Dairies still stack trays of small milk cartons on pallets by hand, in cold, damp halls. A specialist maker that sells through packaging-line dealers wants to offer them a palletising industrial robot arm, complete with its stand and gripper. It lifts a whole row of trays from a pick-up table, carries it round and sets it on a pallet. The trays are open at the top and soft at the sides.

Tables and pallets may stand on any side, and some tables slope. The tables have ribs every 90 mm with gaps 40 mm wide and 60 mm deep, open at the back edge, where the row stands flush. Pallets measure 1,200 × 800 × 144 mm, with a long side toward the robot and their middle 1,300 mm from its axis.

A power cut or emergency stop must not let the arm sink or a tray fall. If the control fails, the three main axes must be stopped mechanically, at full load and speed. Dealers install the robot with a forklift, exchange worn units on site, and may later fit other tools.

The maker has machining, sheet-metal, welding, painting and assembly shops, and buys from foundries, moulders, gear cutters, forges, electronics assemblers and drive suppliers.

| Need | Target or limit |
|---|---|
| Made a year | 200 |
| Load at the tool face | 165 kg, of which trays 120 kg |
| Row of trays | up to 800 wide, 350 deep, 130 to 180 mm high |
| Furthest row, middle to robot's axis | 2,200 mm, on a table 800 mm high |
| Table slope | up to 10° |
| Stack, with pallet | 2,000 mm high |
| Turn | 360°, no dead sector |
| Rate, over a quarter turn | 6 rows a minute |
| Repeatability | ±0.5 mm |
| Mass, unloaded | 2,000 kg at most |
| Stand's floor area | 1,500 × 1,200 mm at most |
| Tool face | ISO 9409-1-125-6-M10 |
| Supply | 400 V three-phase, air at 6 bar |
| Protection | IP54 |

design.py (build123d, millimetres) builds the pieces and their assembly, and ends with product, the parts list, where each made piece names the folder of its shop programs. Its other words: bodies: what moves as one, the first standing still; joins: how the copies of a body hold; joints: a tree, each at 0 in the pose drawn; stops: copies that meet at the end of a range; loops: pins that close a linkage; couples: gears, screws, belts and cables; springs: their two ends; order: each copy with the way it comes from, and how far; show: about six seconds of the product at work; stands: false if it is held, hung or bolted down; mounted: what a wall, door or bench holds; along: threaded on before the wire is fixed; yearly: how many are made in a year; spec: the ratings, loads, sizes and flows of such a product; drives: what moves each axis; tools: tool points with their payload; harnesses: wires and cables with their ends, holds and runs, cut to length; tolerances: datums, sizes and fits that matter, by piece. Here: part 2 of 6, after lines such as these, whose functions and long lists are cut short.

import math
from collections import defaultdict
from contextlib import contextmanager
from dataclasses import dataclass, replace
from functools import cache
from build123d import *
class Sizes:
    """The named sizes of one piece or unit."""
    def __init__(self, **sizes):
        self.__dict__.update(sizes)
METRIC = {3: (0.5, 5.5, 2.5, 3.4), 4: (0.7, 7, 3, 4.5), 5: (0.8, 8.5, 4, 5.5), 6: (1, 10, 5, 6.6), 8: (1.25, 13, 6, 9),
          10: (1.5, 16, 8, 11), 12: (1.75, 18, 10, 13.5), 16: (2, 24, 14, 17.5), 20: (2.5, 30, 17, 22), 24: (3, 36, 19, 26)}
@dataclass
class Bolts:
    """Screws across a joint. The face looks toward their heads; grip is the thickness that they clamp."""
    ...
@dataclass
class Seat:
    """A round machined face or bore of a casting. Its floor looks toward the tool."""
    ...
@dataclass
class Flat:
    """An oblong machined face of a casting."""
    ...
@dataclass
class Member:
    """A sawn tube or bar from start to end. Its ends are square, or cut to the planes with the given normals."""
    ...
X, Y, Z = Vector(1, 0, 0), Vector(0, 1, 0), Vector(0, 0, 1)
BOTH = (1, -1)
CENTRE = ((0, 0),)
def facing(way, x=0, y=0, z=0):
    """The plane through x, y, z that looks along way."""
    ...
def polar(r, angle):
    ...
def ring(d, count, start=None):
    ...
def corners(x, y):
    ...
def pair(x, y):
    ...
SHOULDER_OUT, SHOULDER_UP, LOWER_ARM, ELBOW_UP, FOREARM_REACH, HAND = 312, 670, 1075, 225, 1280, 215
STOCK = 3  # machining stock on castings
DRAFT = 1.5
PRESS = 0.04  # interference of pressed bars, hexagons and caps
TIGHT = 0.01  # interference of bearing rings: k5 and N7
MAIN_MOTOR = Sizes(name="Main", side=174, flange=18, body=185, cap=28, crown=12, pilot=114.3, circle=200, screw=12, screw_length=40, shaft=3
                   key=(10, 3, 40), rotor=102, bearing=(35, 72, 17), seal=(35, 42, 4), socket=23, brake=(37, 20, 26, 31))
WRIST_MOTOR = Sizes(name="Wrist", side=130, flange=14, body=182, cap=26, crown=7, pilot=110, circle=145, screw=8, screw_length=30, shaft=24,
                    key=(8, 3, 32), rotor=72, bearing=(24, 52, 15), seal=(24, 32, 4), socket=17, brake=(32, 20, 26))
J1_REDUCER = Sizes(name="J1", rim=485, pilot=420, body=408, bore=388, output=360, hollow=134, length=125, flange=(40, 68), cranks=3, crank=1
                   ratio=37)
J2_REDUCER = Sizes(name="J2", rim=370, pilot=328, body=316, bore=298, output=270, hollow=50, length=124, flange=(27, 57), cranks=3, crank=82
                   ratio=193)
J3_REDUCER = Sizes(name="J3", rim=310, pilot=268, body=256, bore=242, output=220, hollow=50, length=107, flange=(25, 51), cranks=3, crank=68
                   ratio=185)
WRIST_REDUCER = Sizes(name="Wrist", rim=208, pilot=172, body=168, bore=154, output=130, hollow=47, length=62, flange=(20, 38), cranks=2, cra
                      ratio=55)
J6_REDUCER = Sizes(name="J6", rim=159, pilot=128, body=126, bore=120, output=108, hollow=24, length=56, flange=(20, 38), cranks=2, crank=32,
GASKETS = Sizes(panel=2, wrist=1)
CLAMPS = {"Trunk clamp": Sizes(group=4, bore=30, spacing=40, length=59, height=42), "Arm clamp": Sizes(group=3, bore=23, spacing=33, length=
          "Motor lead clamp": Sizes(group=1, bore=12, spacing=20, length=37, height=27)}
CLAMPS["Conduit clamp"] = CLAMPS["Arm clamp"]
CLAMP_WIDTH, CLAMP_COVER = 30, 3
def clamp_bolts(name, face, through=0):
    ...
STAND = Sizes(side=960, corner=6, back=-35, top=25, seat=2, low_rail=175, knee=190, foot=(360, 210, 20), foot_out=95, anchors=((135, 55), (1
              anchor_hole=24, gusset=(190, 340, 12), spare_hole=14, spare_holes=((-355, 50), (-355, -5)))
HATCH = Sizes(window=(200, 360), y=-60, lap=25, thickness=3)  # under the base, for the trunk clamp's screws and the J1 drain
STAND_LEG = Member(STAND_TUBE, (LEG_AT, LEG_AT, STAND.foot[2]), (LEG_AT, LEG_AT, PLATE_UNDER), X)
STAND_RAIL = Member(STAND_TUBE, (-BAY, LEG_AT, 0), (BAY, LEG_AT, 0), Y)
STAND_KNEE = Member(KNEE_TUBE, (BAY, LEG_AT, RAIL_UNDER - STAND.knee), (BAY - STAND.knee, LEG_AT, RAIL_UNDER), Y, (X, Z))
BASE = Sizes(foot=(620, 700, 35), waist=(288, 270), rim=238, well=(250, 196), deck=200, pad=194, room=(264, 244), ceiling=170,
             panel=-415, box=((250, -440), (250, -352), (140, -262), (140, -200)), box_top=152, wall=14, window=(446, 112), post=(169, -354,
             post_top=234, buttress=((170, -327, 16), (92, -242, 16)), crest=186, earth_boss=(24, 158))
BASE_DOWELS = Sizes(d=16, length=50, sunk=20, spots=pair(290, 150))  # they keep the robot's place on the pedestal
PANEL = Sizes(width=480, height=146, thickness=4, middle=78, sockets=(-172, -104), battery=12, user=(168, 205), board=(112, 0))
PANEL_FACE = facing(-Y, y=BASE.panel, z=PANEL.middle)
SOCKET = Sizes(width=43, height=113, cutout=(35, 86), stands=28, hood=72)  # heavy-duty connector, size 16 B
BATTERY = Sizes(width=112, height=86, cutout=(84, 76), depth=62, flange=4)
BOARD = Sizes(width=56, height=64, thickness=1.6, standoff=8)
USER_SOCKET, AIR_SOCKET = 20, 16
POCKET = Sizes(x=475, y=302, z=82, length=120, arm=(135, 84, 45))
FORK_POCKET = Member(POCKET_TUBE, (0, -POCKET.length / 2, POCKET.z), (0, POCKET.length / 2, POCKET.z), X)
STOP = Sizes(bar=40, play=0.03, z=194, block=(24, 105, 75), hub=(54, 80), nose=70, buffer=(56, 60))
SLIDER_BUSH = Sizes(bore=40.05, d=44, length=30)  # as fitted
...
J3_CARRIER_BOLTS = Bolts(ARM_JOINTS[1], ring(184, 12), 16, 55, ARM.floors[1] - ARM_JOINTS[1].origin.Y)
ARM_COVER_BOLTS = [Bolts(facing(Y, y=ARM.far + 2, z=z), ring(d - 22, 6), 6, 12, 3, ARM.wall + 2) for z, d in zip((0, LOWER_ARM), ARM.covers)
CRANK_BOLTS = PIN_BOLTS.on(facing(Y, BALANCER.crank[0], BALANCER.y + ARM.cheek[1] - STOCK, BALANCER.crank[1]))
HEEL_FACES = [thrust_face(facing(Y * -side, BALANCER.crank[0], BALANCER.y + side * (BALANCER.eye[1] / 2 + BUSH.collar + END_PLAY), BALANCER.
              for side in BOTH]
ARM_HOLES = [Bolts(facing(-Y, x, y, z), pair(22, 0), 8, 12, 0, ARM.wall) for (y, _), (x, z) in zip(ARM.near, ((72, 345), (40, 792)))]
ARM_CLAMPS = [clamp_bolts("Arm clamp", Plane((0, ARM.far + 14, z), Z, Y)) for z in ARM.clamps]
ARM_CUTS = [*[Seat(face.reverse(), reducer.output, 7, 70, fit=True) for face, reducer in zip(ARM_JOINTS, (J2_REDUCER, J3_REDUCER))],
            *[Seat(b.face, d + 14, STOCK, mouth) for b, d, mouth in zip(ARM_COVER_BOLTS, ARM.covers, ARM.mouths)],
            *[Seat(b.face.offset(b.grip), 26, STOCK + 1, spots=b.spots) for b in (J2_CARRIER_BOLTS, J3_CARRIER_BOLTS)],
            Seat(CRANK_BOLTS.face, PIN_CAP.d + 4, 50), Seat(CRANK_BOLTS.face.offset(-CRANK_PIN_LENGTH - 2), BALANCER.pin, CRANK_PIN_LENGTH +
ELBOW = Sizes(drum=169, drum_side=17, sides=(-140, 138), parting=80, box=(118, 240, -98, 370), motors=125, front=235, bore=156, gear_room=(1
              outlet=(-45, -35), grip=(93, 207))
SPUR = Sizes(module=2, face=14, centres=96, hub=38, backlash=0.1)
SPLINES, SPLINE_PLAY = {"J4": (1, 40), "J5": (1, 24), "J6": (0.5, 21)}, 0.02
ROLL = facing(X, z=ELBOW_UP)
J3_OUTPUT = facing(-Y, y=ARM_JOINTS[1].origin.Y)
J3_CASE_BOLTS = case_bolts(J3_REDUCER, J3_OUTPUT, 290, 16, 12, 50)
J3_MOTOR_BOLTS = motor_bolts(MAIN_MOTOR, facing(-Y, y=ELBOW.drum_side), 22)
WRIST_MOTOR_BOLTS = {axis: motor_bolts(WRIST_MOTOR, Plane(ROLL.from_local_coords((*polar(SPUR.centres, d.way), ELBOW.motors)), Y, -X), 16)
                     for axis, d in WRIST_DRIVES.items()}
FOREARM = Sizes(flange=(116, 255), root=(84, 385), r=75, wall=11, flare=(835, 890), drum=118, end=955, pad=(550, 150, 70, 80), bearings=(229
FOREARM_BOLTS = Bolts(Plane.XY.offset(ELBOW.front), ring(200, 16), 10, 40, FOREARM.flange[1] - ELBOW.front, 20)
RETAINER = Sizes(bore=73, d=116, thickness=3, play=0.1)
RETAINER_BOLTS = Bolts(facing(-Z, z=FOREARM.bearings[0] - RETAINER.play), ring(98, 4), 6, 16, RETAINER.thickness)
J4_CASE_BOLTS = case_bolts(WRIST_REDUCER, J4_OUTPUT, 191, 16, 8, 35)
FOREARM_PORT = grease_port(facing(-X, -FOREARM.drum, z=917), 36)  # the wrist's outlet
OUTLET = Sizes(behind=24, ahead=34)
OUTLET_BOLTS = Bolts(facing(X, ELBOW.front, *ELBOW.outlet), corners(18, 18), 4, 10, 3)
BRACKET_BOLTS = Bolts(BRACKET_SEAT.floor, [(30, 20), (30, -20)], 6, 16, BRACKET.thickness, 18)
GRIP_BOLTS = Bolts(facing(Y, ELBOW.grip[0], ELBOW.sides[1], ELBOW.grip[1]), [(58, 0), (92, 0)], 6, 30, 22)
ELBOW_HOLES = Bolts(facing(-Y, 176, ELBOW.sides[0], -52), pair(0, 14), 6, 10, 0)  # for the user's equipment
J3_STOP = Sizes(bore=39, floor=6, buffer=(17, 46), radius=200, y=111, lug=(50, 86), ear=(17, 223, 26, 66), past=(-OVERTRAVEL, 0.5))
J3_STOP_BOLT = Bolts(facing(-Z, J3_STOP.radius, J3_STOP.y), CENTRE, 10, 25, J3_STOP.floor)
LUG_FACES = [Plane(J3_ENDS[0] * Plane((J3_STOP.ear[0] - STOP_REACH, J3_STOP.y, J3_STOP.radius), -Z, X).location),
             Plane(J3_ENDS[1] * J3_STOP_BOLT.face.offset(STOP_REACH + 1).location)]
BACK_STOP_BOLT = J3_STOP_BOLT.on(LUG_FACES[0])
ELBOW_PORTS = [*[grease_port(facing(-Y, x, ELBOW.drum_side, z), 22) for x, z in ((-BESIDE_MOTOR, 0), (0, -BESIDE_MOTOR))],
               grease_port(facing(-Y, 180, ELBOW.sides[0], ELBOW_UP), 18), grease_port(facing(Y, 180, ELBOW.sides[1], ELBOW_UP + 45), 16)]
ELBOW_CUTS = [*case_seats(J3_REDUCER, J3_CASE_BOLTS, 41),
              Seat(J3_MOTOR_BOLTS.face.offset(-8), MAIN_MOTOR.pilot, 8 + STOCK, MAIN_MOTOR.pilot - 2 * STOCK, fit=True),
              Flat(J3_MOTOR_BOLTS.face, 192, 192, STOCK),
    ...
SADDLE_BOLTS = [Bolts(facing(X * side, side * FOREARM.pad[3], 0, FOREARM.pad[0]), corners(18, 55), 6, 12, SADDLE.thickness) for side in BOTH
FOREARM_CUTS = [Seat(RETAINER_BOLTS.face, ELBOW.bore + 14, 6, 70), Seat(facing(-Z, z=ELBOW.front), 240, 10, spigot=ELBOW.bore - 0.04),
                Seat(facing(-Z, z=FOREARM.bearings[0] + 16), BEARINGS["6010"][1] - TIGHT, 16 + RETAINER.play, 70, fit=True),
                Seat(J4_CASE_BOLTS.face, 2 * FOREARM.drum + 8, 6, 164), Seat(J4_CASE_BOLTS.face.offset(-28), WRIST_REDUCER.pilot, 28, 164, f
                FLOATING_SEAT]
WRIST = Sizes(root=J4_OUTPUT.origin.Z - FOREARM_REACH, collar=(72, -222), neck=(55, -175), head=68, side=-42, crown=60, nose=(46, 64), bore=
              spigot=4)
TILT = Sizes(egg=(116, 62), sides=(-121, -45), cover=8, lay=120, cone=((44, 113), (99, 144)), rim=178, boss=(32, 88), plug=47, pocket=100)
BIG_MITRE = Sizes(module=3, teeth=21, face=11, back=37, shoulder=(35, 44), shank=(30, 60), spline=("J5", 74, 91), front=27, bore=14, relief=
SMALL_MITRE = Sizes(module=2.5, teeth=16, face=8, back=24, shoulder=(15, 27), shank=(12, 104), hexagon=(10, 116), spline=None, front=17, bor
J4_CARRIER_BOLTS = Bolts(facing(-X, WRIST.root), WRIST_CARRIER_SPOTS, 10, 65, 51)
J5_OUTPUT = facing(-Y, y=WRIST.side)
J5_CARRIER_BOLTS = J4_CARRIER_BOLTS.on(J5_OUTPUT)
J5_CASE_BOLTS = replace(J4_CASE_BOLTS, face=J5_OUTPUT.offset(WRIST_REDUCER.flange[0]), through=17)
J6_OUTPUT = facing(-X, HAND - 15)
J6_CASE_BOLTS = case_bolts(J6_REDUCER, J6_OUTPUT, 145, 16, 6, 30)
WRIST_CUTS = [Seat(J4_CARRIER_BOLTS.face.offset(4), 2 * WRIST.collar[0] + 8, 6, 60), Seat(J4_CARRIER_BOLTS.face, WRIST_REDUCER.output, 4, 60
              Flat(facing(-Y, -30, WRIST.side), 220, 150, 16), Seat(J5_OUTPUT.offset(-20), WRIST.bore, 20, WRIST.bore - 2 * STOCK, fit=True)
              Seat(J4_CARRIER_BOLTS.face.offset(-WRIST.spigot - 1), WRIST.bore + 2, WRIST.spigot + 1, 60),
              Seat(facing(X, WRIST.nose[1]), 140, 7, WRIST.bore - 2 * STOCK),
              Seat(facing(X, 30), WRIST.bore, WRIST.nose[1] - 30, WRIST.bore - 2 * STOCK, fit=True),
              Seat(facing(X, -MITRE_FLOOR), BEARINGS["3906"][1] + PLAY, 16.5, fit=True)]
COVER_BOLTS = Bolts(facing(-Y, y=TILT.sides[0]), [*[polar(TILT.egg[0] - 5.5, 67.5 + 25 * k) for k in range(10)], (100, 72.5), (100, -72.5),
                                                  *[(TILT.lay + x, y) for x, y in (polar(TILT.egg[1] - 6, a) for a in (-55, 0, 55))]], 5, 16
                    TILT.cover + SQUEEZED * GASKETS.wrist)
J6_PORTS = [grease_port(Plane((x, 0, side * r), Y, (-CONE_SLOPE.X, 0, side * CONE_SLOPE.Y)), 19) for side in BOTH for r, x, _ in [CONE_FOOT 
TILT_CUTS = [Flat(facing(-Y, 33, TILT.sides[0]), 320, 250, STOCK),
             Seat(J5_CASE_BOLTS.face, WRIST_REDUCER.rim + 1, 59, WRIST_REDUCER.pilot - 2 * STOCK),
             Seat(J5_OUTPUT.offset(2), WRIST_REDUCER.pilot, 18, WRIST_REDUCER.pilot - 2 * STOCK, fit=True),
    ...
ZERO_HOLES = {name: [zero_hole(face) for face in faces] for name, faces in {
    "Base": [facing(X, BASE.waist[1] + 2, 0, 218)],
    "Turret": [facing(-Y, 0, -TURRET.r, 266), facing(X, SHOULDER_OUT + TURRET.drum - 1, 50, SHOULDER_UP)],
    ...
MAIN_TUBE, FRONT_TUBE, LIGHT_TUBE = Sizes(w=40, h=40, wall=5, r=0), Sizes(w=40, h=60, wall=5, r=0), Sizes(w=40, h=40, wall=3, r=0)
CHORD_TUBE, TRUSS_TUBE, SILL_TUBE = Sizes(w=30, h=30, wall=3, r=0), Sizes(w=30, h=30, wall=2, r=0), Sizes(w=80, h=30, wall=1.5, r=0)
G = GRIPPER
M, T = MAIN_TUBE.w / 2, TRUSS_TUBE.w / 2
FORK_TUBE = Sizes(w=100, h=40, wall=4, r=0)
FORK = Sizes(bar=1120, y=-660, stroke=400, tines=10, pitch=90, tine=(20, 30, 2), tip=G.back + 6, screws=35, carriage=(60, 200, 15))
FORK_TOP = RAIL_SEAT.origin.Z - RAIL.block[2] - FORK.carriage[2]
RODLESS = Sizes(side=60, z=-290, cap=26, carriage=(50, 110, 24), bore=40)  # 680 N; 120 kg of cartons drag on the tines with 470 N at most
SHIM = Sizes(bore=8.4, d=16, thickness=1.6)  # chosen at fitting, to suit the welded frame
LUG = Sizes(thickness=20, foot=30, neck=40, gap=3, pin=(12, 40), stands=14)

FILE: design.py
LUG_HEIGHT = RODLESS.z - RODLESS.side / 2 - RODLESS.carriage[2] - LUG.gap - FORK_TOP
LUG_BOLTS = Bolts(facing(-Z), pair(0, FORK.screws), 8, 20, FORK_TUBE.wall)
RODLESS_BOLTS = [Bolts(facing(Y, 0, G.back - M, RODLESS.z), pair(0, 16), 8, 16, LIGHT_TUBE.wall),
                 Bolts(facing(-Y, 0, G.tail + T + SHIM.thickness, RODLESS.z), pair(0, 16), 8, 16, TRUSS_TUBE.wall + SHIM.thickness)]
PRESSER = Sizes(plate=(1120, 410, 3), y=128, z=-300, stroke=90, bore=32, body=(48, 112, 130), cylinder_y=45, yoke=10, rods=39, window=(70, 96),
                columns=(80, 190, 300, 500), rows=(-130, 0, 130), corner=12, window_corner=10)
PRESSER_WINDOWS = [(side * x, y) for side in BOTH for x in PRESSER.columns for y in PRESSER.rows]
PRESSER_BOLTS = Bolts(Plane.XY, pair(0, 24), 8, 20, MAIN_TUBE.wall)
YOKE_BOLTS = Bolts(Plane.XY, corners(14, 20), 6, 12, PRESSER.plate[2])
YOKES = [(side * G.links, PRESSER.cylinder_y - PRESSER.y) for side in BOTH]
# A box rib before the yokes and one behind them span the plate. On one narrow carton they carry both cylinders' push with 30 MPa
RIB = Sizes(end=420, beside=74, screws=20)
PRESSER_RIB, RIB_ROWS = Member(TRUSS_TUBE, (-RIB.end, 0, T), (RIB.end, 0, T), Y), [YOKES[0][1] + side * RIB.beside for side in BOTH]
RIB_BOLTS = Bolts(facing(-Z, z=TRUSS_TUBE.wall), [(x + side * RIB.screws, 0) for x, _ in YOKES for side in BOTH], 6, 16, PRESSER.plate[2] + TRUSS_TUBE.wall)
VALVES = Sizes(plate=(100, 230, 4), at=(-80, -650), block=(84, 120, 48), block_y=40)
VALVE_BOLTS = Bolts(Plane.XY, corners(30, 45), 6, 12, VALVES.plate[2])
# The conduit is clamped on a flat at the front beam. Its plug and fitting sit in a block under that clamp, and carry no pull
CONDUIT_POST = Sizes(x=-62, width=50, thickness=12, top=24, foot=-100, clamp=9, inlet=-88)
POST_FACE = Plane((CONDUIT_POST.x, G.front + M + CONDUIT_POST.thickness, 0), Z, Y)
POST_CLAMP = clamp_bolts("Conduit clamp", facing(Z, CONDUIT_POST.clamp), CONDUIT_POST.thickness)
INLET = Sizes(top=12, foot=-40, outlet=-26, depth=CLAMPS["Conduit clamp"].height)
INLET_BOLTS = Bolts(facing(Z, CONDUIT_POST.inlet), pair(0, 17), 6, 45, INLET.depth, CONDUIT_POST.thickness)


# ================================================================ features
def chamfered(points):
    """An outline's corners, with each chamfer as its two ends."""
    out = []
    for k, point in enumerate(points):
        if len(point) == 3 and point[2] < 0:
            for other in (points[k - 1], points[(k + 1) % len(points)]):
                share = -point[2] / math.dist(point[:2], other[:2])
                out.append(tuple(a + (b - a) * share for a, b in zip(point[:2], other[:2])))
        else:
            out.append(point)
    return out


def outline(points, plane=Plane.XY):
    """A sketch through (u, v) or (u, v, radius) corners."""
    points = chamfered(points)
    if sum(a[0] * b[1] - b[0] * a[1] for a, b in zip(points, points[1:] + points[:1])) < 0:
        points = points[::-1]
    with BuildSketch(plane) as sketch:
        Polygon(*[p[:2] for p in points], align=None)
        for u, v, radius in (p for p in points if len(p) == 3):
            fillet(sketch.vertices().sort_by_distance((u, v, 0))[0], radius)
    return sketch.sketch


def belt(circles, plane=Plane.XY):
    """A sketch of arcs and their tangents, anticlockwise round (u, v, radius) circles. A negative radius is a hollow, and 0 a corner."""
    tangents = []
    for (u0, v0, r0), (u1, v1, r1) in zip(circles, circles[1:] + circles[:1]):
        way = math.degrees(math.atan2(v1 - v0, u1 - u0) - math.acos((r0 - r1) / math.hypot(u1 - u0, v1 - v0)))
        tangents.append((Vector(u0, v0) + Vector(polar(r0, way)), Vector(u1, v1) + Vector(polar(r1, way))))
    with BuildSketch(plane) as sketch:
        with BuildLine():
            for (a, b), (c, _) in zip(tangents, tangents[1:] + tangents[:1]):
                Line(a, b)
                if (c - b).length > 1e-6:
                    TangentArc(b, c, tangent=b - a)
        make_face()
    return sketch.sketch


def oblong(length, width, radius=0, plane=Plane.XY, spots=CENTRE):
    with BuildSketch(plane) as sketch:
        with Locations(*spots):
            RectangleRounded(length, width, radius) if radius else Rectangle(length, width)
    return sketch.sketch


def discs(d, plane=Plane.XY, spots=CENTRE):
    with BuildSketch(plane) as sketch:
        with Locations(*spots):
            Circle(d / 2)
    return sketch.sketch


def polygon(across, sides, plane=Plane.XY, turn=0):
    with BuildSketch(plane) as sketch:
        RegularPolygon(across / 2, sides, major_radius=False, rotation=turn)
    return sketch.sketch


def spin(profile, plane=Plane.XY, mode=Mode.ADD):
    """Revolves (radius, height) corners about the plane's normal."""
    revolve(outline(profile, Plane(plane.origin, plane.x_dir, -plane.y_dir)), Axis(plane.origin, plane.z_dir), mode=mode)


def boss(d, z0, z1, plane=Plane.XY, spots=CENTRE, mode=Mode.ADD):
    extrude(discs(d, plane.offset(z0), spots), z1 - z0, dir=plane.z_dir, mode=mode)


def bore(d, z0, z1, plane=Plane.XY, spots=CENTRE):
    boss(d, z0, z1, plane, spots, Mode.SUBTRACT)


def block(length, width, z0, z1, radius=0, plane=Plane.XY, spots=CENTRE, mode=Mode.ADD):
    extrude(oblong(length, width, radius, plane.offset(z0), spots), z1 - z0, dir=plane.z_dir, mode=mode)


def pocket(length, width, z0, z1, radius=0, plane=Plane.XY, spots=CENTRE):
    block(length, width, z0, z1, radius, plane, spots, Mode.SUBTRACT)


def drafted(sketch, ahead, behind, edges=(0, 0), angle=DRAFT):
    """A cast body that tapers both ways from its sketch, with its end edges rounded."""
    face = sketch.faces()[0]
    way = face.normal_at()
    with BuildPart() as body:
        for half, length in ((face, ahead), (-face, behind)):
            if length:
                extrude(half, length, taper=angle)
        for end, radius in zip((-1, 0), edges):
            if radius:
                fillet(body.faces().filter_by(Axis((0, 0, 0), way)).sort_by(Axis((0, 0, 0), way))[end].edges(), radius)
    return body.part


@cache
def tapped_hole(size, pitch, thread, depth):
    return turned([(0, 0), (size / 2, 0), (size / 2, -thread), ((size - pitch) / 2, -thread), ((size - pitch) / 2, -depth), (0, -depth)])


def tap(*patterns):
    add([bolts.face.location * Pos(spot) * tapped_hole(bolts.size, bolts.pitch, bolts.thread_depth, bolts.drill_depth) for bolts in patterns
         for spot in bolts.spots],
        mode=Mode.SUBTRACT, clean=False)


def clear(*patterns):
    for bolts in patterns:
        bore(bolts.clearance, 0, bolts.grip, bolts.face, bolts.spots)


def counterbore(bolts, top):
    clear(bolts)
    bore(METRIC[bolts.size][1] + 1, bolts.grip, top, bolts.face, bolts.spots)


def machine(cuts):
    for cut in cuts:
        if isinstance(cut, Flat):
            pocket(cut.length, cut.width, 0, cut.depth, cut.corner, cut.floor, cut.spots)
        elif cut.spigot:
            spin(band(cut.spigot, cut.d, 0, cut.depth), cut.floor, Mode.SUBTRACT)
        else:
            bore(cut.d, 0, cut.depth, cut.floor, cut.spots)
            if cut.lead_in:
                spin([(0, cut.depth - cut.lead_in), (cut.d / 2, cut.depth - cut.lead_in), (cut.d / 2 + cut.lead_in, cut.depth), (0, cut.depth)], cut.floor,
                     Mode.SUBTRACT)


def band(inside, outside, z0, z1, edge=0):
    """The profile of a plain ring."""
    corner = (edge,) if edge else ()
    inner = corner if inside else ()
    return [(inside / 2, z0, *inner), (outside / 2, z0, *corner), (outside / 2, z1, *corner), (inside / 2, z1, *inner)]


def turned(profile):
    with BuildPart() as piece:
        spin(profile)
    return piece.part


def hexagon_tail(across, z0, z1):
    """Six flats on the end of a shank, a light press in a gear or sleeve so that the drive has no play."""
    extrude(discs(2 * across, Plane.XY.offset(z0)) - polygon(across + PRESS, 6, Plane.XY.offset(z0)), z1 - z0, dir=Z, mode=Mode.SUBTRACT)


def hexagon_socket(across, z0, z1):
    extrude(polygon(across + TIGHT, 6, Plane.XY.offset(z0)), z1 - z0, dir=Z, mode=Mode.SUBTRACT)


def keyway(width, top, z0, z1):
    pocket(top, width, z0, z1, spots=[(top / 2, 0)])


def half_tooth(module, teeth, r, backlash=SPUR.backlash):
    """Half the angle that a 20 degree involute tooth spans at radius r."""
    pitch = module * teeth / 2
    base = pitch * math.cos(math.radians(20))
    involute = lambda radius: math.tan(a := math.acos(min(base / radius, 1))) - a
    return math.degrees((math.pi * module / 2 - backlash) / (2 * pitch) + involute(pitch) - involute(r))


def tooth_flank(module, teeth, backlash, side=1):
    """One flank of the tooth on +x, from its foot to its tip."""
    pitch = module * teeth / 2
    foot = max(pitch - 1.25 * module, pitch * math.cos(math.radians(20)))
    return ThreePointArc(*[polar(r, side * half_tooth(module, teeth, r, backlash)) for r in (foot, pitch, pitch + module)])


def toothed(module, teeth, plane, backlash):
    """The outline of a spur gear, a tooth on +x."""
    pitch = module * teeth / 2
    root, tip = pitch - 1.25 * module, pitch + module
    at = lambda r, side, n=0: polar(r, n * 360 / teeth + side * half_tooth(module, teeth, r, backlash))
    with BuildLine() as tooth:
        for side in BOTH:
            flank = tooth_flank(module, teeth, backlash, side)
            if (flank @ 0).length > root + 1e-6:
                Line(at(root, side), flank @ 0)
        Line(at(tip, -1), at(tip, 1))
        Line(at(root, 1), at(root, -1, 1))
    return plane * all_round(tooth.edges(), teeth)


def all_round(edges, count):
    """The face within a polar pattern of edges."""
    return Face(Wire([Rot(0, 0, k * 360 / count) * edge for k in range(count) for edge in edges]))


def hob(module, teeth, z0, z1, backlash=SPUR.backlash):
    plane = Plane.XY.offset(z0)
    extrude(discs(module * (teeth + 4), plane) - toothed(module, teeth, plane, backlash), z1 - z0, dir=Z, mode=Mode.SUBTRACT)


def spline_blank(axis, neck, z0, z1):
    """The corners of a splined tail before it is hobbed. The hob runs out over its neck."""
    module, teeth = SPLINES[axis]
    root, tip = module * (teeth / 2 - 1.3), tip_radius(module, teeth)
    return [(root, neck), (root, z0), (tip, z0), (tip, z1, -2 * module)]


def socket_corners(axis):
    """The section of an inner spline."""
    module, teeth = SPLINES[axis]
    flank = tooth_flank(module, teeth, -0.01 * module).positions([0.12, 0.4, 0.7, 1])
    flank.append(flank[-1] + X * 0.2 * module)
    return [tuple(Vector(p.X, -side * p.Y).rotate(Axis.Z, n * 360 / teeth))[:2] for n in range(teeth) for side in BOTH for p in flank[::side]]


def spline_socket(axis, z0, z1):
    extrude(outline(socket_corners(axis), Plane.XY.offset(z0)), z1 - z0, dir=Z, mode=Mode.SUBTRACT)


def sawn(member, holes=()):
    """A length of tube or bar along z, with its mitres and its cross holes."""
    tube = member.tube
    with BuildPart() as piece:
        block(tube.w, tube.h, -tube.w, member.length + tube.w, tube.r)
        if tube.wall:
            pocket(tube.w - 2 * tube.wall, tube.h - 2 * tube.wall, -tube.w, member.length + tube.w, max(tube.r - tube.wall, 0))
        split(bisect_by=Plane((0, 0, 0), z_dir=member.normals[0]), keep=Keep.TOP)
        split(bisect_by=Plane((0, 0, member.length), z_dir=member.normals[1]), keep=Keep.BOTTOM)
        for at, way, shank, head in holes:
            bore(shank, -tube.w, 0, Plane(at, z_dir=way))
            bore(head, 0, tube.w, Plane(at, z_dir=way))
    return piece.part


def cross_holes(member, points, way, bolts):
    """Screw holes at points of the frame, in the tube's own coordinates. The heads come from way, pass the near wall, and bear on the far one."""
    own = member.plane
    return [(own.to_local_coords(Vector(p)), Vector(way.dot(own.x_dir), way.dot(own.y_dir), 0), bolts.clearance, METRIC[bolts.size][1] + 1) for p in points]


def thread_list(bolts, male=False):
    """The threads of a bought piece."""
    return [{"male": male, "d": bolts.size, "pitch": bolts.pitch, "from": list(bolts.face.from_local_coords((x, y, 0))),
             "to": list(bolts.face.from_local_coords((x, y, -(bolts.length if male else bolts.thread_depth))))} for x, y in bolts.spots]


# ================================================================ castings: the skin as cast, the cored room, then the machining
@cache
def base_skin():
    b = BASE
    top = b.foot[2] + STOCK
    with BuildPart() as skin:
        add(drafted(oblong(*b.foot[:2], 36, Plane.XY.offset(-STOCK)), top + STOCK, 0, (4, 0), 2))
        spin([(0, 0), (b.waist[0] + 16, 0), (b.waist[0] + 16, top), (b.waist[0], top, 14), (b.waist[1], b.rim, 12), (b.well[0], b.rim, 5),
              (b.well[0] - 3, b.well[1], 6), (b.pad + 1, b.well[1], 4), (b.pad, b.deck + 5 + STOCK), (0, b.deck + 5 + STOCK)])
        box = [(x, y, 20) for x, y in b.box] + [(-x, y, 20) for x, y in b.box[::-1]]
        add(drafted(outline(box, Plane.XY.offset(-STOCK)), b.box_top + STOCK, 0, (7, 0)))
        pocket(600, 400, 0, 60, plane=PANEL_FACE)
        for side in BOTH:  # the posts of the J1 stop, buttressed to the wall
            add(drafted(oblong(b.post[2] + 4, b.post[3] + 4, 8, facing(Z, side * b.post[0], b.post[1], b.box_top - 5)), b.post_top + STOCK - b.box_top + 5, 0))
            add(drafted(belt([(side * x, y, r) for x, y, r in b.buttress], Plane.XY.offset(b.box_top - 5)), b.crest - b.box_top + 5, 0, (4, 0)))
        for spot in BASE_STUDS.spots:
            add(drafted(discs(b.earth_boss[0], BASE_STUDS.face.offset(-10), [spot]), 10 + STOCK, 0, angle=3))
        for angle in range(45, 360, 90):  # ribs to the corners
            rib = Plane((0, 0, 0), polar(1, angle), Z)
            loft([oblong(80, 26, 8, rib.offset(top - 2), [(300, 0)]), oblong(20, 18, 8, rib.offset(190), [(262, 0)])])
    return skin.part


@cache
def base_room():
    b = BASE
    with BuildPart() as room:
        spin([(0, -STOCK), (b.room[0], -STOCK), (b.room[1], b.ceiling - STOCK, 25), (CABLE_TUBE.d / 2 - STOCK, b.ceiling - STOCK),
              (CABLE_TUBE.d / 2 - STOCK, b.rim), (0, b.rim)])
        half = [(b.box[0][0] - 24, b.panel + b.wall), (b.box[1][0] - 24, b.box[1][1] - 6), (b.box[2][0] - 20, b.box[2][1] - 9),
                (b.box[3][0] - 20, b.box[3][1] + 20)]
        extrude(outline([(x, y, 6) for x, y in half] + [(-x, y, 6) for x, y in half[::-1]], Plane.XY.offset(-STOCK)), b.box_top - b.wall + STOCK)
        block(*b.window, -b.wall - 2, 0, 12, PANEL_FACE)
        pocket(CLAMP_WIDTH + 2, 80, -130, 0, 8, TRUNK_CLAMP.face)  # the post of the trunk clamp
    return room.part


@cache
def make_base():
    with BuildPart() as base:
        add(base_skin())
        add(base_room(), mode=Mode.SUBTRACT)
        machine([*BASE_CUTS, *ZERO_HOLES["Base"]])
        clear(FOOT_BOLTS, J1_CARRIER_BOLTS)
        tap(POCKET_BOLTS, TUBE_BOLTS, PANEL_BOLTS, STOP_COVER_BOLTS, TRUNK_CLAMP, BASE_STUDS, J1_DRAIN)
        bore(BASE_DOWELS.d, 0, BASE.foot[2] + STOCK, spots=BASE_DOWELS.spots)
        bore(STOP.bar, -STOP_BAR_END - STOCK, STOP_BAR_END + STOCK, facing(X, 0, BASE.post[1], STOP.z))
    return base.part


def thrust_pad(seat):
    return drafted(discs(THRUST_PAD + 1, seat.floor.offset(-2)), STOCK + 2, 0, angle=5)


@cache
def turret_skin():
    t, (pivot_x, pivot_z) = TURRET, BALANCER.trunnion
    motor = J1_MOTOR_BOLTS.face
    with BuildPart() as skin:
        spin([(0, t.skirt), (t.r, t.skirt, 4), (t.r, t.shoulder, 50), (50, t.crown), (0, t.crown)])
        # the boss of the J1 motor flares from round to square
        spin([(0, -130), (t.boss + 16, -130), (t.boss + 16, -104), (t.boss, -72, 30), (t.boss, -55), (0, -55)], motor)
        loft([oblong(2 * t.boss + 1, 2 * t.boss + 1, t.boss, motor.offset(-56)), oblong(180, 180, 22, motor.offset(-34))])
        block(180, 180, -34, STOCK, 22, motor)
        # the shoulder drum on its neck, and the collar round the J2 motor
        add(drafted(belt([(*t.heel[0], 48), (t.heel[1][0] - 48, t.heel[1][1] + 22, 48), (SHOULDER_OUT, SHOULDER_UP, t.drum)], Plane.XZ), -t.sides[0],
                    t.sides[1], (44, 8)))
        spin([(t.collar[0] - 4, 60), (t.collar[1] + 8, 60), (t.collar[1] - 6, -t.collar[2], 10), (t.collar[0], -t.collar[2], 6)],
             facing(-Y, SHOULDER_OUT, 0, SHOULDER_UP))
        # the web that runs back to the near trunnion, arched over the cables
        add(drafted(belt([(t.rib_foot + 20, 340, 20), (180, 340, 20), (SHOULDER_OUT, SHOULDER_UP, 196), (-180, 1540, -800), (pivot_x, pivot_z, 84),
                          (-400, 420, -145)], Plane.XZ),
                    t.rib, t.rib, (9, 9)))
        extrude(outline([(t.arch[0], t.crown + 1, 12), (t.arch[1], t.crown + 1, 12), (t.arch[1], t.arch[2] + 10, 50), (t.arch[0], t.arch[2] - 5, 30)],
                        Plane.XZ),
                t.rib + 1, both=True, mode=Mode.SUBTRACT)
        # the arm that cradles the balancer and carries the far trunnion
        loft([oblong(length, width, 20, facing(Z, x, y, z)) for x, y, z, length, width in
              ((-120, 150, 300, 150, 76), (-178, 238, 372, 150, 78), (-232, 322, 444, 136, 58), (-266, 340, 520, 120, 46), (pivot_x, 340, pivot_z, 104, 42))],
             ruled=True)
        spin([(0, -46), (t.lug[2] - 12, -46), (t.lug[2] + 1, -43, 3), (t.lug[2], 0, 3), (54, 0), (53, STOCK), (0, STOCK)], TRUNNIONS[0])
        spin([(0, -46), (48, -46), (54, -40), (54, 0), (53, STOCK), (0, STOCK)], TRUNNIONS[1])
        add([thrust_pad(seat) for seat in TRUNNION_FACES])
        # the flats beside the J1 motor, and the ledge on the web
        x, y, width, length, top = t.pads
        block(width, length, top - 45, top, 8, spots=[(side * x, y) for side in BOTH])
        add(drafted(oblong(*t.ledge[2:4], 8, LEDGE_HOLES.face.offset(-t.ledge[4] - 1)), t.ledge[4] + 1, 0, angle=10))
        # lugs of the J2 buffers, the boss of the J1 dog, and pads of the cable clamps
        front, rear = BUFFER_SEATS
        extrude(outline([(-36, 0, 6), (80, 0), (130, 100), (-36, 34, 14)], Plane(front.origin, front.z_dir.cross(Y), -Y)), 26, both=True)
        block(86, 50, -36, 0, 8, rear, [(-16, 0)])
        spin([(0, t.skirt), (DOG.boss[0] / 2, t.skirt, 4), (DOG.boss[0] / 2, DOG.boss[1], 12), (0, DOG.boss[1])], facing(Z, DOG.out))
        for clamp in TURRET_CLAMPS:
            block(CLAMP_WIDTH + 6, 2 * clamp.spots[0][1] + 28, -32, 0, 8, clamp.face)
    return skin.part


@cache
def turret_rooms():
    """The J1 gear case and the J2 reducer's room"""
    t = TURRET
    seat, roof = J1_CASE_BOLTS.face.origin.Z - STOCK, BASE.deck + J1_REDUCER.length + 4
    with BuildPart() as gear_case:
        pilot, above_screws = J1_REDUCER.pilot / 2 - STOCK, seat + J1_CASE_BOLTS.drill_depth + 10
        spin([(0, t.skirt), (J1_REDUCER.rim / 2 - 1, t.skirt), (J1_REDUCER.rim / 2 - 1, seat), (pilot, seat), (pilot, above_screws, 5),
              (t.r - t.wall, above_screws, 10),
              (t.r - t.wall, t.shoulder - t.wall, 30), (t.gear_room[0], t.gear_room[1] + 10), (96, t.gear_room[1] + 12, 8), (90, t.gear_room[1]),
              (72, t.gear_room[1]),
              (72, J1_GEARS.hub - STOCK), (54, J1_GEARS.hub - STOCK), (54, t.crown + 2), (0, t.crown + 2)])
        neck = outline([(112, 335), (245, 335), (400, 498), (SHOULDER_OUT, SHOULDER_UP), (118, 590)], Plane.XZ) - discs(2 * t.drum - 8, Plane.XZ,
                                                                                                                        [(SHOULDER_OUT, SHOULDER_UP)])
        extrude(neck, t.sides[1] - t.wall, dir=Y)
        extrude(neck, -t.sides[0] - t.wall - 8, dir=-Y)
        boss(MAIN_MOTOR.pilot - 2 * STOCK, roof - J1_MOTOR_BOLTS.face.origin.Z - 8, STOCK, J1_MOTOR_BOLTS.face)
    return gear_case.part, reducer_room(J2_REDUCER, J2_OUTPUT, t.drum - t.wall, 160)


def reducer_room(reducer, output, wide, reach):
    """The cored room round a reducer, wider behind its screws, and the way through to its motor."""
    seat, pilot, behind, floor = reducer.flange[1] - STOCK, reducer.pilot / 2 - STOCK, reducer.flange[1] + 37, reducer.length + 3
    with BuildPart() as room:
        spin([(0, 0), (reducer.rim / 2 - 1, 0), (reducer.rim / 2 - 1, seat), (pilot, seat), (pilot, behind, 5), (wide, behind, 8), (wide, floor, 12),
              (MAIN_MOTOR.pilot / 2 - STOCK, floor), (MAIN_MOTOR.pilot / 2 - STOCK, reach), (0, reach)], output)
    return room.part


@cache
def make_turret():
    with BuildPart() as turret:
        add(turret_skin())
        add(turret_rooms(), mode=Mode.SUBTRACT)
        machine([*TURRET_CUTS, *TRUNNION_FACES, *ZERO_HOLES["Turret"]])
        tap(J1_CASE_BOLTS, J1_MOTOR_BOLTS, J2_CASE_BOLTS, J2_MOTOR_BOLTS, *[PIN_BOLTS.on(face) for face in TRUNNIONS], *BUFFER_STUDS, *TURRET_CLAMPS,
            *TURRET_PORTS, LEDGE_HOLES)
    return turret.part


def arm_body(inset):
    """The lower arm's box: waisted from the side, and cranked to the left toward the elbow."""
    a = ARM
    (low_y, low_z), (high_y, high_z) = a.near
    hollows = [(a.waist + 800, 520, 800), (a.waist + 600, 700, 600), (-a.waist - 600, 700, 600), (-a.waist - 300, 300, 300)]
    front_low, front_high, back_high, back_low = [(x, z, -r - inset) for x, z, r in hollows]
    side = belt([(0, 0, a.hub - inset), front_low, front_high, (0, LOWER_ARM, a.head - inset), back_high, back_low], facing(-Y, y=a.parting))
    with BuildPart() as body:
        add(drafted(side, a.parting, a.far - inset - a.parting, (0, a.edge - inset), 1))
        extrude(outline([(-10, -300), (low_y + inset, -300), (low_y + inset, low_z, 300), (high_y + inset, high_z, 200), (high_y + inset, 1400), (-10, 1400)],
                        Plane.YZ),
                300, both=True, mode=Mode.SUBTRACT)
        near = [face for face in body.faces() if face.normal_at().Y < -0.8]
        edges = [edge for face in near for edge in face.edges()]
        fillet([edge for edge in edges if edges.count(edge) == 1], a.edge - inset)
        spin([(0, 0), (a.scoop[1], 0), (a.scoop[1], low_y + inset - 1), (a.scoop[0], a.hub_side + inset, 30), (0, a.hub_side + inset)], facing(Y),
             Mode.SUBTRACT)
    return body.part

@cache
def arm_skin():
    a = ARM
    angle, width, height = BUFFER.block
    with BuildPart() as skin:
        add(arm_body(0))
        # the heel, forked for the balancer's eye
        add(drafted(belt([(*BALANCER.crank, a.cheek[2]), (-100, -22, 46), (-60, 70, 90)], facing(-Y, y=BALANCER.y)), a.cheek[1], a.cheek[1], (8, 8)))
        add(heel_slot(0), mode=Mode.SUBTRACT)
        add([thrust_pad(seat) for seat in HEEL_FACES])
        # the block that meets the forward buffer
        up, out = polar(BUFFER.radius, angle)
        add(drafted(oblong(height, width, 8, Plane((out, 90, up), (out, 0, up), -Y)), 90, 0, (5, 0), 1))
        loft([oblong(height + 50, width, 8, Plane((out, 90, up), (out, 0, up), -Y), [(-25, 0)]),
              oblong(40, width - 4, 8, Plane((out, 170, up), (out, 0, up), -Y), [(-85, 0)])])
        # the lug that ends J3
        foot = [face.from_local_coords((side * J3_STOP.lug[0] / 2, 0)) for face in LUG_FACES for side in BOTH]
        extrude(outline([(p.X, p.Z, 3) for p in foot], facing(-Y, y=J3_STOP.lug[1])), a.near[1][0] + a.wall - J3_STOP.lug[1], dir=Y)
        for bolts, d in zip(ARM_COVER_BOLTS, a.covers):
            spin([(0, -12), (d / 2 + 4, -12), (d / 2 + 2, STOCK), (0, STOCK)], bolts.face)
        for clamp in ARM_CLAMPS:
            add(drafted(oblong(CLAMP_WIDTH + 12, CLAMPS["Arm clamp"].length + 12, 10, clamp.face.offset(-16)), 16, 0, angle=10))
    return skin.part


def heel_slot(wall):
    """The gap between the heel's cheeks, or that gap with the wall round it."""
    a = ARM
    with BuildPart() as slot:
        extrude(outline([(-300, -110 - wall), (wall - a.throat, -110 - wall), (wall - a.throat, 60, 100), (wall - 95, 200 + wall), (-300, 200 + wall)],
                        facing(-Y, y=BALANCER.y)),
                a.cheek[0] + wall, both=True)
    return slot.part


@cache
def arm_room():
    a = ARM
    with BuildPart() as room:
        add(arm_body(a.wall))
        for z, floor, r, mouth in zip((0, LOWER_ARM), a.floors, (a.hub, a.head), a.mouths):
            spin([(0, 0), (r + 40, 0), (r + 40, floor - 26), (r - 5, floor + STOCK), (0, floor + STOCK)], facing(Y, z=z), Mode.SUBTRACT)
            boss(mouth, a.far - a.wall - 10, a.far + 2 + STOCK, facing(Y, z=z))
            boss(70, floor - 40, floor + 10, facing(Y, z=z))
        add(heel_slot(12), mode=Mode.SUBTRACT)
        bore(2 * a.cheek[2] + 8, 60, a.far - 8, facing(Y, BALANCER.crank[0], 0, BALANCER.crank[1]))
        lug = (LUG_FACES[0].origin + LUG_FACES[1].origin) / 2  # the wall is thicker under it
        spin([(0, 0), (62, 0), (62, a.wall), (42, a.wall + 9), (0, a.wall + 9)], facing(Y, lug.X, a.near[1][0], lug.Z), Mode.SUBTRACT)
    return room.part


@cache
def make_lower_arm():
    with BuildPart() as arm:
        add(arm_skin())
        add(arm_room(), mode=Mode.SUBTRACT)
        machine([*ARM_CUTS, *HEEL_FACES, *ZERO_HOLES["Lower arm"]])
        clear(J2_CARRIER_BOLTS, J3_CARRIER_BOLTS)
        tap(*ARM_COVER_BOLTS, CRANK_BOLTS, *ARM_CLAMPS, *ARM_HOLES, BACK_STOP_BOLT)
    return arm.part


@cache
def barrel_skin():
    b = BALANCER
    with BuildPart() as skin:
        spin([(0, b.rear - 4), (b.r, b.rear, 22), (b.r, b.collar[1] - 14, 10), (b.collar[0], b.collar[1], 8), (b.collar[0], b.front + STOCK), (0, b.front + 6)])
        for side in BOTH:
            spin([(0, 100), (b.boss[0] + 5, 100), (b.boss[0], b.boss[1] + STOCK), (0, b.boss[1] + STOCK)], facing(Y * side))
    return skin.part


@cache
def barrel_room():
    b = BALANCER
    return turned([(0, b.rear + 36), (52, b.rear + 36, 6), (70, b.rear + 18, 6), (b.r - b.wall, b.rear + 18, 8), (b.r - b.wall, b.front + 8), (0, b.front + 8)])


@cache
def make_balancer_barrel():
    with BuildPart() as barrel:
        add(barrel_skin())
        add(barrel_room(), mode=Mode.SUBTRACT)
        machine(BARREL_CUTS)
        tap(BARREL_BOLTS, GUIDE_BOLTS)
    return barrel.part


def stop_way(wall):
    """The step in the elbow's far side in which the arm's lug runs up to the front stop, or that step with the wall round it"""
    e, floor = ELBOW, facing(-Y, y=ELBOW.parting - wall)
    with BuildPart() as step:
        extrude(outline([(0, -e.drum - 20), (e.box[1] + 20, -e.drum - 20), (e.box[1] + 20, 2 * wall), (0, 2 * wall)], floor), e.sides[1], dir=Y)
        add(drafted(discs(2 * (e.drum + 1 - wall), floor), 0, e.sides[1]), mode=Mode.SUBTRACT)
    return step.part


@cache
def elbow_skin():
    e = ELBOW
    rear, front, bottom, top = e.box
    parting = facing(-Y, y=e.parting)
    with BuildPart() as skin:
        add(drafted(outline([(rear, bottom, 16), (front, bottom, 16), (front, top, 40), (rear, top, 14)], parting), e.parting - e.sides[0],
                    e.sides[1] - e.parting, (9, 9), 1))
        add(drafted(belt([(0, 0, e.drum), (front - 44, -35, 40), (front - 44, 35, 40)], parting), e.parting - e.drum_side, e.sides[1] - e.parting, (30, 3)))
        add(stop_way(0), mode=Mode.SUBTRACT)
        face, top, crest, root = J3_STOP.ear
        add(drafted(outline([(face, 140), (face + root, 140), (face + crest, top, 10), (face, top, 3)], parting), 0, e.sides[1] - e.parting))
        add(drafted(oblong(184, 184, 24, J3_MOTOR_BOLTS.face.offset(-2)), STOCK + 2, 0, angle=10))
    return skin.part


@cache
def elbow_rooms():
    """The wrist motors' gear case, the room of the J3 reducer, and the pocket behind the tool outlet"""
    e = ELBOW
    rear, front, side, radius = e.gear_room
    with BuildPart() as gear_case:
        block(side, side, rear, front, radius, ROLL)
        fillet(gear_case.edges().filter_by(Plane.YZ), 4)
        boss(e.bore - 2 * STOCK, front, e.box[1] + 1, ROLL)
        for bolts in WRIST_MOTOR_BOLTS.values():
            boss(WRIST_MOTOR.pilot - 2 * STOCK, -22, 8, bolts.face)
    with BuildPart() as outlet:
        block(112, 160, e.box[0] - 1, 217, 14, facing(X, 0, -64, 2))
        block(230, 160, 140, 217, 14, facing(X, 0, 4, 2))
        bore(2 * e.drum, e.drum_side - 6, e.sides[1], facing(Y))
        add(stop_way(16), mode=Mode.SUBTRACT)
    return gear_case.part, reducer_room(J3_REDUCER, J3_OUTPUT, e.drum - 18, 136), outlet.part


@cache
def make_elbow_housing():
    with BuildPart() as housing:
        add(elbow_skin())
        add(elbow_rooms(), mode=Mode.SUBTRACT)
        machine([*ELBOW_CUTS, *ZERO_HOLES["Elbow housing"]])
        tap(J3_CASE_BOLTS, J3_MOTOR_BOLTS, *WRIST_MOTOR_BOLTS.values(), FOREARM_BOLTS.on(ROLL.offset(ELBOW.front)), OUTLET_BOLTS, GRIP_BOLTS, J3_STOP_BOLT,
            BRACKET_BOLTS, ELBOW_HOLES, *ELBOW_PORTS)
    return housing.part


@cache
def forearm_skin():
    f = FOREARM
    with BuildPart() as skin:
        spin([(0, f.bearings[0] - 5), (ELBOW.bore / 2 + STOCK, f.bearings[0] - STOCK), (ELBOW.bore / 2 + STOCK + 1, ELBOW.front - 4),
              (f.flange[0], ELBOW.front - STOCK), (f.flange[0], f.flange[1] + 2, -2.5),
              (f.root[0] + 4, f.flange[1] + STOCK, 2), (f.root[0], f.root[1], 30), (f.r, f.root[1] + 25, 30), (f.r, f.flare[0], 40), (f.drum, f.flare[1], 26),
              (f.drum, f.end + STOCK), (0, f.end + 6)])
        for side in BOTH:  # pads for the outrigger
            add(drafted(oblong(f.pad[2], f.pad[1], 12, facing(X * side, side * 60, 0, f.pad[0])), f.pad[3] - 60, 0, angle=5))
    return skin.part


@cache
def forearm_room():
    f = FOREARM
    r, (rear, front) = f.r - f.wall, f.bearings
    return turned([(0, rear - 6), (35, rear - 6), (35, rear + 26), (r + 8, rear + 34, 10), (r + 8, f.root[1] - 10), (r, f.root[1] + 20), (r, f.flare[0] + 5),
                   (r + 14, front - 18, 5),
                   (35, front - 10), (35, front + 18), (82, front + 18, 8), (82, f.end + 7), (0, f.end + 7)])


FOREARM_BACK_FACE = Seat(Plane.XY.offset(FOREARM.flange[1]), 2 * FOREARM.flange[0] + 8, 6, spigot=182)


@cache
def make_forearm():
    with BuildPart() as forearm:
        add(forearm_skin())
        add(forearm_room(), mode=Mode.SUBTRACT)
        machine([*FOREARM_CUTS, FOREARM_BACK_FACE, *ZERO_HOLES["Forearm"]])
        clear(FOREARM_BOLTS)
        tap(J4_CASE_BOLTS, RETAINER_BOLTS, *SADDLE_BOLTS, FOREARM_PORT)
    return forearm.part


def make_bearing_retainer():
    with BuildPart() as retainer:
        spin(band(RETAINER.bore, RETAINER.d, 0, RETAINER.thickness))
        clear(RETAINER_BOLTS.on(Plane.XY))
    return retainer.part


@cache
def wrist_skin():
    w = WRIST
    with BuildPart() as skin:
        spin([(0, w.root - 9), (w.collar[0], w.root - 7), (*w.collar, 40), (*w.neck, 60), (w.neck[0], -20, 60), (w.nose[0], w.nose[1] + STOCK),
              (0, w.nose[1] + 5)], facing(X))
        spin([(0, w.side - 5), (w.head, w.side - STOCK), (w.head, w.crown - 4, 34), (0, w.crown + 2)], facing(Y))
    return skin.part


@cache
def wrist_room():
    w = WRIST
    seat = -BIG_MITRE.shoulder[1]
    with BuildPart() as room:
        spin([(0, w.root - 10), (30, w.root - 10), (30, w.root + 22), (44, w.root + 40, 10), (42, -150, 10), (30, -130, 10), (30, seat - 36, 6),
              (20, seat - 24), (20, seat + 2),
              (w.chamber - 1, seat + 2, 3), (w.chamber - 1, 40), (w.bore / 2 - STOCK, 46), (w.bore / 2 - STOCK, w.nose[1] + 6), (0, w.nose[1] + 6)], facing(X))
        boss(w.bore - 2 * STOCK, 0, 60, facing(-Y))
    return room.part


@cache
def make_wrist_body():
    with BuildPart() as body:
        add(wrist_skin())
        add(wrist_room(), mode=Mode.SUBTRACT)
        machine([*WRIST_CUTS, *ZERO_HOLES["Wrist body"]])
        tap(J4_CARRIER_BOLTS, J5_CARRIER_BOLTS)
    return body.part


def egg(plane):
    return belt([(0, 0, TILT.egg[0]), (TILT.lay, 0, TILT.egg[1])], plane)


@cache
def tilt_skin():
    t = TILT
    with BuildPart() as skin:
        extrude(egg(facing(-Y, y=t.sides[1])), t.sides[1] - t.sides[0] + STOCK, dir=-Y)
        fillet(skin.faces().sort_by(Axis.Y)[-1].edges(), 10)
        spin([(0, t.cone[0][1]), t.cone[0], (*t.cone[1], 12), (t.cone[1][0], t.rim, 5), (0, t.rim + 3)], facing(X))
        spin([(0, t.sides[1] - 10), (t.boss[0], t.sides[1] - 10), (*t.boss, 5), (0, t.boss[1] + 1)], facing(Y, t.lay))
    return skin.part


@cache
def tilt_rooms():
    seat, rim, pilot = WRIST_REDUCER.flange[0] + STOCK, WRIST_REDUCER.rim / 2 - STOCK, WRIST_REDUCER.pilot / 2 - STOCK
    with BuildPart() as bend:
        spin([(0, 0), (pilot, 0), (pilot, seat), (rim, seat), (rim, 84), (0, 84)], J5_OUTPUT)
        boss(TILT.pocket - 2 * STOCK, STOCK, 22, facing(-Y, TILT.lay, -SMALL_MITRE.shank[1]))
    seat, rim, pilot = J6_REDUCER.flange[1] - STOCK, J6_REDUCER.rim / 2 - 1, J6_REDUCER.pilot / 2 - STOCK
    with BuildPart() as twist:
        spin([(0, 14), (rim, 14), (rim, seat), (pilot, seat), (pilot, J6_REDUCER.length - 1), (0, J6_REDUCER.length - 1)], J6_OUTPUT)
    return bend.part, twist.part


@cache
def make_tilting_housing():
    with BuildPart() as housing:
        add(tilt_skin())
        add(tilt_rooms(), mode=Mode.SUBTRACT)
        machine([*TILT_CUTS, *ZERO_HOLES["Tilting housing"]])
        tap(J5_CASE_BOLTS, COVER_BOLTS, J6_CASE_BOLTS, *J6_PORTS)
    return housing.part


# ================================================================ pedestal, and the pieces on the base
def make_stand_leg():
    return sawn(STAND_LEG)


def make_stand_rail():
    return sawn(STAND_RAIL)


def make_stand_knee():
    return sawn(STAND_KNEE)


STAND_TOP_BOLTS = FOOT_BOLTS.on(facing(Z, y=-STAND.back, z=STAND.top - STAND.seat))
# Milled after welding and left bare: the base's sole lies flat on it, and earths the pedestal
STAND_SEAT = replace(SOLE, floor=facing(Z, y=SOLE.floor.origin.Y - STAND.back, z=STAND.top - STAND.seat), depth=STAND.seat)
HATCH_BOLTS = Bolts(facing(-Z, y=HATCH.y - STAND.back), corners(112, 170) + pair(112, 0), 6, 12, HATCH.thickness)
HATCH_DRAIN = Bolts(Plane.XY.offset(HATCH.thickness), CENTRE, 10, HATCH.thickness, 0, HATCH.thickness, fine=1)  # the lowest point of the base's room


def make_stand_top():
    with BuildPart() as plate:
        block(STAND.side, STAND.side, 0, STAND.top, STAND.corner)
        pocket(*HATCH.window, -STAND.top, 0, 40, HATCH_BOLTS.face)
        machine([STAND_SEAT])
        bore(STAND.spare_hole, 0, STAND.top, spots=STAND.spare_holes)
        bore(BASE_DOWELS.d, -STAND.top, 0, STAND_TOP_BOLTS.face, BASE_DOWELS.spots)
        tap(STAND_TOP_BOLTS, HATCH_BOLTS)
    return plate.part


def make_stand_hatch():
    with BuildPart() as hatch:
        block(*[side + 2 * HATCH.lap for side in HATCH.window], 0, HATCH.thickness, 20)
        clear(HATCH_BOLTS.on(Plane.XY))
        tap(HATCH_DRAIN)
    return hatch.part


def make_drain_plug():
    with BuildPart() as plug:
        boss(HATCH_DRAIN.size, -HATCH_DRAIN.length, 0)
        extrude(polygon(13, 6), 6)
        bore(6, -HATCH_DRAIN.length, 4)
        bore(0.8, 4, 6, spots=ring(3.5, 4))  # the filter's pores
    return plug.part


def make_stand_foot():
    with BuildPart() as foot:
        block(*STAND.foot[:2], 0, STAND.foot[2], 6)
        bore(STAND.anchor_hole, 0, STAND.foot[2], spots=STAND.anchors)
    return foot.part


def make_stand_gusset():
    length, height, thickness = STAND.gusset
    with BuildPart() as gusset:
        extrude(outline([(0, 0), (length, 0), (length, 25), (25, height), (0, height)]), thickness)
    return gusset.part


def make_floor_anchor():
    """What stands above the floor: stud, washer and nut."""
    plate = STAND.foot[2]
    with BuildPart() as anchor:
        spin([(0, 0), (10, 0), (10, plate), (18.5, plate), (18.5, plate + 3), (10, plate + 3), (10, plate + 32, -1.5), (0, plate + 32)])
        extrude(polygon(30, 6, Plane.XY.offset(plate + 3)), 18)
    return anchor.part


def make_fork_pocket():
    return sawn(FORK_POCKET)


def make_pocket_arm():
    with BuildPart() as arm:
        block(*POCKET.arm[:2], 0, POCKET.arm[2])
        clear(POCKET_ARM_BOLTS)
        tap(EYEBOLT_THREAD)
    return arm.part


def make_eyebolt():
    e, shank, length = EYEBOLT, EYEBOLT_THREAD.size / 2, EYEBOLT_THREAD.length
    with BuildPart() as bolt:
        spin([(0, -length), (shank, -length, -1.5), (shank, 0), (e.collar[0] / 2, 0), (e.collar[0] / 2, 5), (shank + 2, e.collar[1]), (0, e.collar[1])])
        with Locations(facing(Y, z=e.height - e.ring / 2)):
            Torus((e.ring + e.eye) / 4, (e.ring - e.eye) / 4)
        spin(band(2 * shank, e.ring, -length, 0), mode=Mode.SUBTRACT)
    return bolt.part


def shifted(bolts, places, face):
    return replace(bolts, face=face, spots=[(x + u, y + v) for u, v in places for x, y in bolts.spots])


PANEL_OUTSIDE = Plane.XY.offset(PANEL.thickness)
PANEL_THREADS = [shifted(SOCKET_BOLTS, [(x, 0) for x in PANEL.sockets], PANEL_OUTSIDE), shifted(BATTERY_BOLTS, [(PANEL.battery, 0)], PANEL_OUTSIDE),
                 shifted(BOX_BOLTS, [(PANEL.battery, 0)], PANEL_OUTSIDE), shifted(BOARD_BOLTS, [PANEL.board], PANEL_OUTSIDE), EARTH_STUD]


def make_connector_panel():
    with BuildPart() as panel:
        block(PANEL.width, PANEL.height, 0, PANEL.thickness, 8)
        pocket(*SOCKET.cutout, 0, PANEL.thickness, 2, spots=[(x, 0) for x in PANEL.sockets])
        pocket(*BATTERY.cutout, 0, PANEL.thickness, 2, spots=[(PANEL.battery, 0)])
        for x, d in zip(PANEL.user, (AIR_SOCKET, USER_SOCKET)):
            bore(d, 0, PANEL.thickness, spots=[(x, 0)])
        clear(PANEL_BOLTS.on(Plane.XY))
        tap(*PANEL_THREADS)
    return panel.part


def make_panel_gasket():
    with BuildPart() as gasket:
        block(PANEL.width, PANEL.height, 0, GASKETS.panel, 8)
        pocket(*BASE.window, 0, GASKETS.panel, 12)
        clear(PANEL_BOLTS.on(Plane.XY))
    return gasket.part


def make_earth_stud():
    """With its collar, and the nut over the ring terminal."""
    with BuildPart() as stud:
        boss(EARTH_STUD.size, -EARTH_STUD.length, 12)
        for z in (0, EARTH_COLLAR + 1):
            extrude(polygon(10, 6, Plane.XY.offset(z)), EARTH_COLLAR)
    return stud.part


def make_panel_socket():
    with BuildPart() as socket:
        block(SOCKET.width, SOCKET.height, 0, SOCKET_BOLTS.grip, 4)
        block(SOCKET.width, SOCKET.cutout[1] + 2, 0, SOCKET.stands, 5)
        block(SOCKET.cutout[0] - 1, SOCKET.cutout[1] - 1, -8, 0, 3)
        clear(SOCKET_BOLTS)
    return socket.part


def make_controller_plug():
    with BuildPart() as plug:
        add(drafted(oblong(SOCKET.width, SOCKET.cutout[1] + 2, 8), SOCKET.hood, 0, (5, 0), 2))
        extrude(polygon(32, 6, Plane.XY.offset(SOCKET.hood)), 12)
        spin(band(0, 28, SOCKET.hood + 12, SOCKET.hood + 26)[:2] + [(14, SOCKET.hood + 26, 4), (0, SOCKET.hood + 26)])
        boss(6, -SOCKET.width / 2 - 4, SOCKET.width / 2 + 4, facing(X, z=8), pair(22, 0))  # latch pins
    return plug.part


def bulkhead(d):
    """A fitting that screws into the panel."""
    with BuildPart() as fitting:
        boss(d, -8, 30)
        extrude(polygon(d + 6, 6), 7)
    return fitting.part


def bulkhead_thread(d):
    return [{"male": True, "d": d, "pitch": 1, "from": [0, 0, 0], "to": [0, 0, -8]}]


def make_tool_outlet():
    with BuildPart() as outlet:
        block(46, 46, 0, OUTLET_BOLTS.grip, 5)
        boss(29, -OUTLET.behind, OUTLET.ahead)
        clear(OUTLET_BOLTS.on(Plane.XY))
    return outlet.part


def make_air_inlet():
    return bulkhead(AIR_SOCKET)


def make_user_socket():
    return bulkhead(USER_SOCKET)


CELL = Sizes(d=33, length=61, spots=corners(18, 18))  # IEC LR20


def make_battery_box():
    with BuildPart() as box:
        block(BATTERY.width, BATTERY.height, 0, BATTERY.flange, 6)
        block(BATTERY.cutout[0] - 2, BATTERY.cutout[1] - 2, -BATTERY.depth, 0, 4)
        bore(CELL.d + 1.3, BATTERY.flange - CELL.length, BATTERY.flange, spots=CELL.spots)
        clear(BATTERY_BOLTS, BOX_BOLTS)
    return box.part


def make_battery_lid():
    with BuildPart() as lid:
        add(drafted(oblong(BATTERY.width, BATTERY.height, 6, Plane.XY.offset(BATTERY.flange)), BATTERY_BOLTS.grip - BATTERY.flange, 0, (2, 0)))
        bore(9, BATTERY.flange, BATTERY.flange + 4.5, spots=BOX_BOLTS.spots)
        clear(BATTERY_BOLTS)
    return lid.part


def make_backup_cell():
    return turned([(0, 0), (CELL.d / 2, 0, 1), (CELL.d / 2, CELL.length - 2, 1), (4.5, CELL.length - 2), (4.5, CELL.length), (0, CELL.length)])


def make_battery_board():
    with BuildPart() as board:
        block(BOARD.width, BOARD.height, 0, BOARD.thickness)
        bore(3.2, 0, BOARD.thickness, spots=BOARD_BOLTS.spots)
    return board.part


SPACER_THREADS = [Bolts(Plane.XY, CENTRE, 3, PANEL.thickness, 0), Bolts(Plane.XY.offset(BOARD.standoff), CENTRE, 3, 5, 0)]


def make_board_spacer():
    with BuildPart() as spacer:
        extrude(polygon(5.5, 6), BOARD.standoff)
        boss(3, -PANEL.thickness, 0)
        bore(3, BOARD.standoff - SPACER_THREADS[1].thread_depth, BOARD.standoff)
    return spacer.part


STOP_BAR_END = BASE.post[0] + BASE.post[2] / 2
BAR_RUNS, BAR_HELD = (STOP.bar - STOP.play) / 2, (STOP.bar + PRESS) / 2  # only its last length is tight, so that its running face goes in unscored
STOP_BAR = [(0, -STOP_BAR_END), (BAR_RUNS, -STOP_BAR_END, -1), (BAR_RUNS, STOP_BAR_END - STOP.bar), (BAR_HELD, STOP_BAR_END - STOP.bar),
            (BAR_HELD, STOP_BAR_END, -1), (0, STOP_BAR_END)]
STOP_BUFFER_AT = BASE.post[0] - BASE.post[2] / 2 - 2
STOP_TRAVEL = STOP_BUFFER_AT - STOP.buffer[1] - STOP.hub[1] / 2


def make_stop_bar():
    return turned(STOP_BAR)


SLIDER_BORE = Seat(Plane.XY.offset(-STOP.hub[1] / 2 - 1), SLIDER_BUSH.d, STOP.hub[1] + 1, fit=True, lead_in=0.6)
SLIDER_MOUTH = replace(SLIDER_BORE, floor=facing(-Z, z=STOP.hub[1] / 2 + 1))
SLIDER_FACES = [Seat(facing(Z * side, z=side * STOP.block[0] / 2), 164, (STOP.hub[1] - STOP.block[0]) / 2, spigot=STOP.hub[0]) for side in BOTH]


def make_stop_slider():
    """The turret's dog carries it along to a buffer, so that J1 has its full turn"""
    _, length, height = STOP.block
    with BuildPart() as slider:
        block(length, height, -STOP.hub[1] / 2, STOP.hub[1] / 2, spots=[(STOP.nose - length / 2, 0)])
        machine([*SLIDER_FACES, SLIDER_BORE, SLIDER_MOUTH])
    return slider.part


def make_j1_buffer():
    return turned(band(STOP.bar - 1, STOP.buffer[0] + 1, 0, STOP.buffer[1], -1))
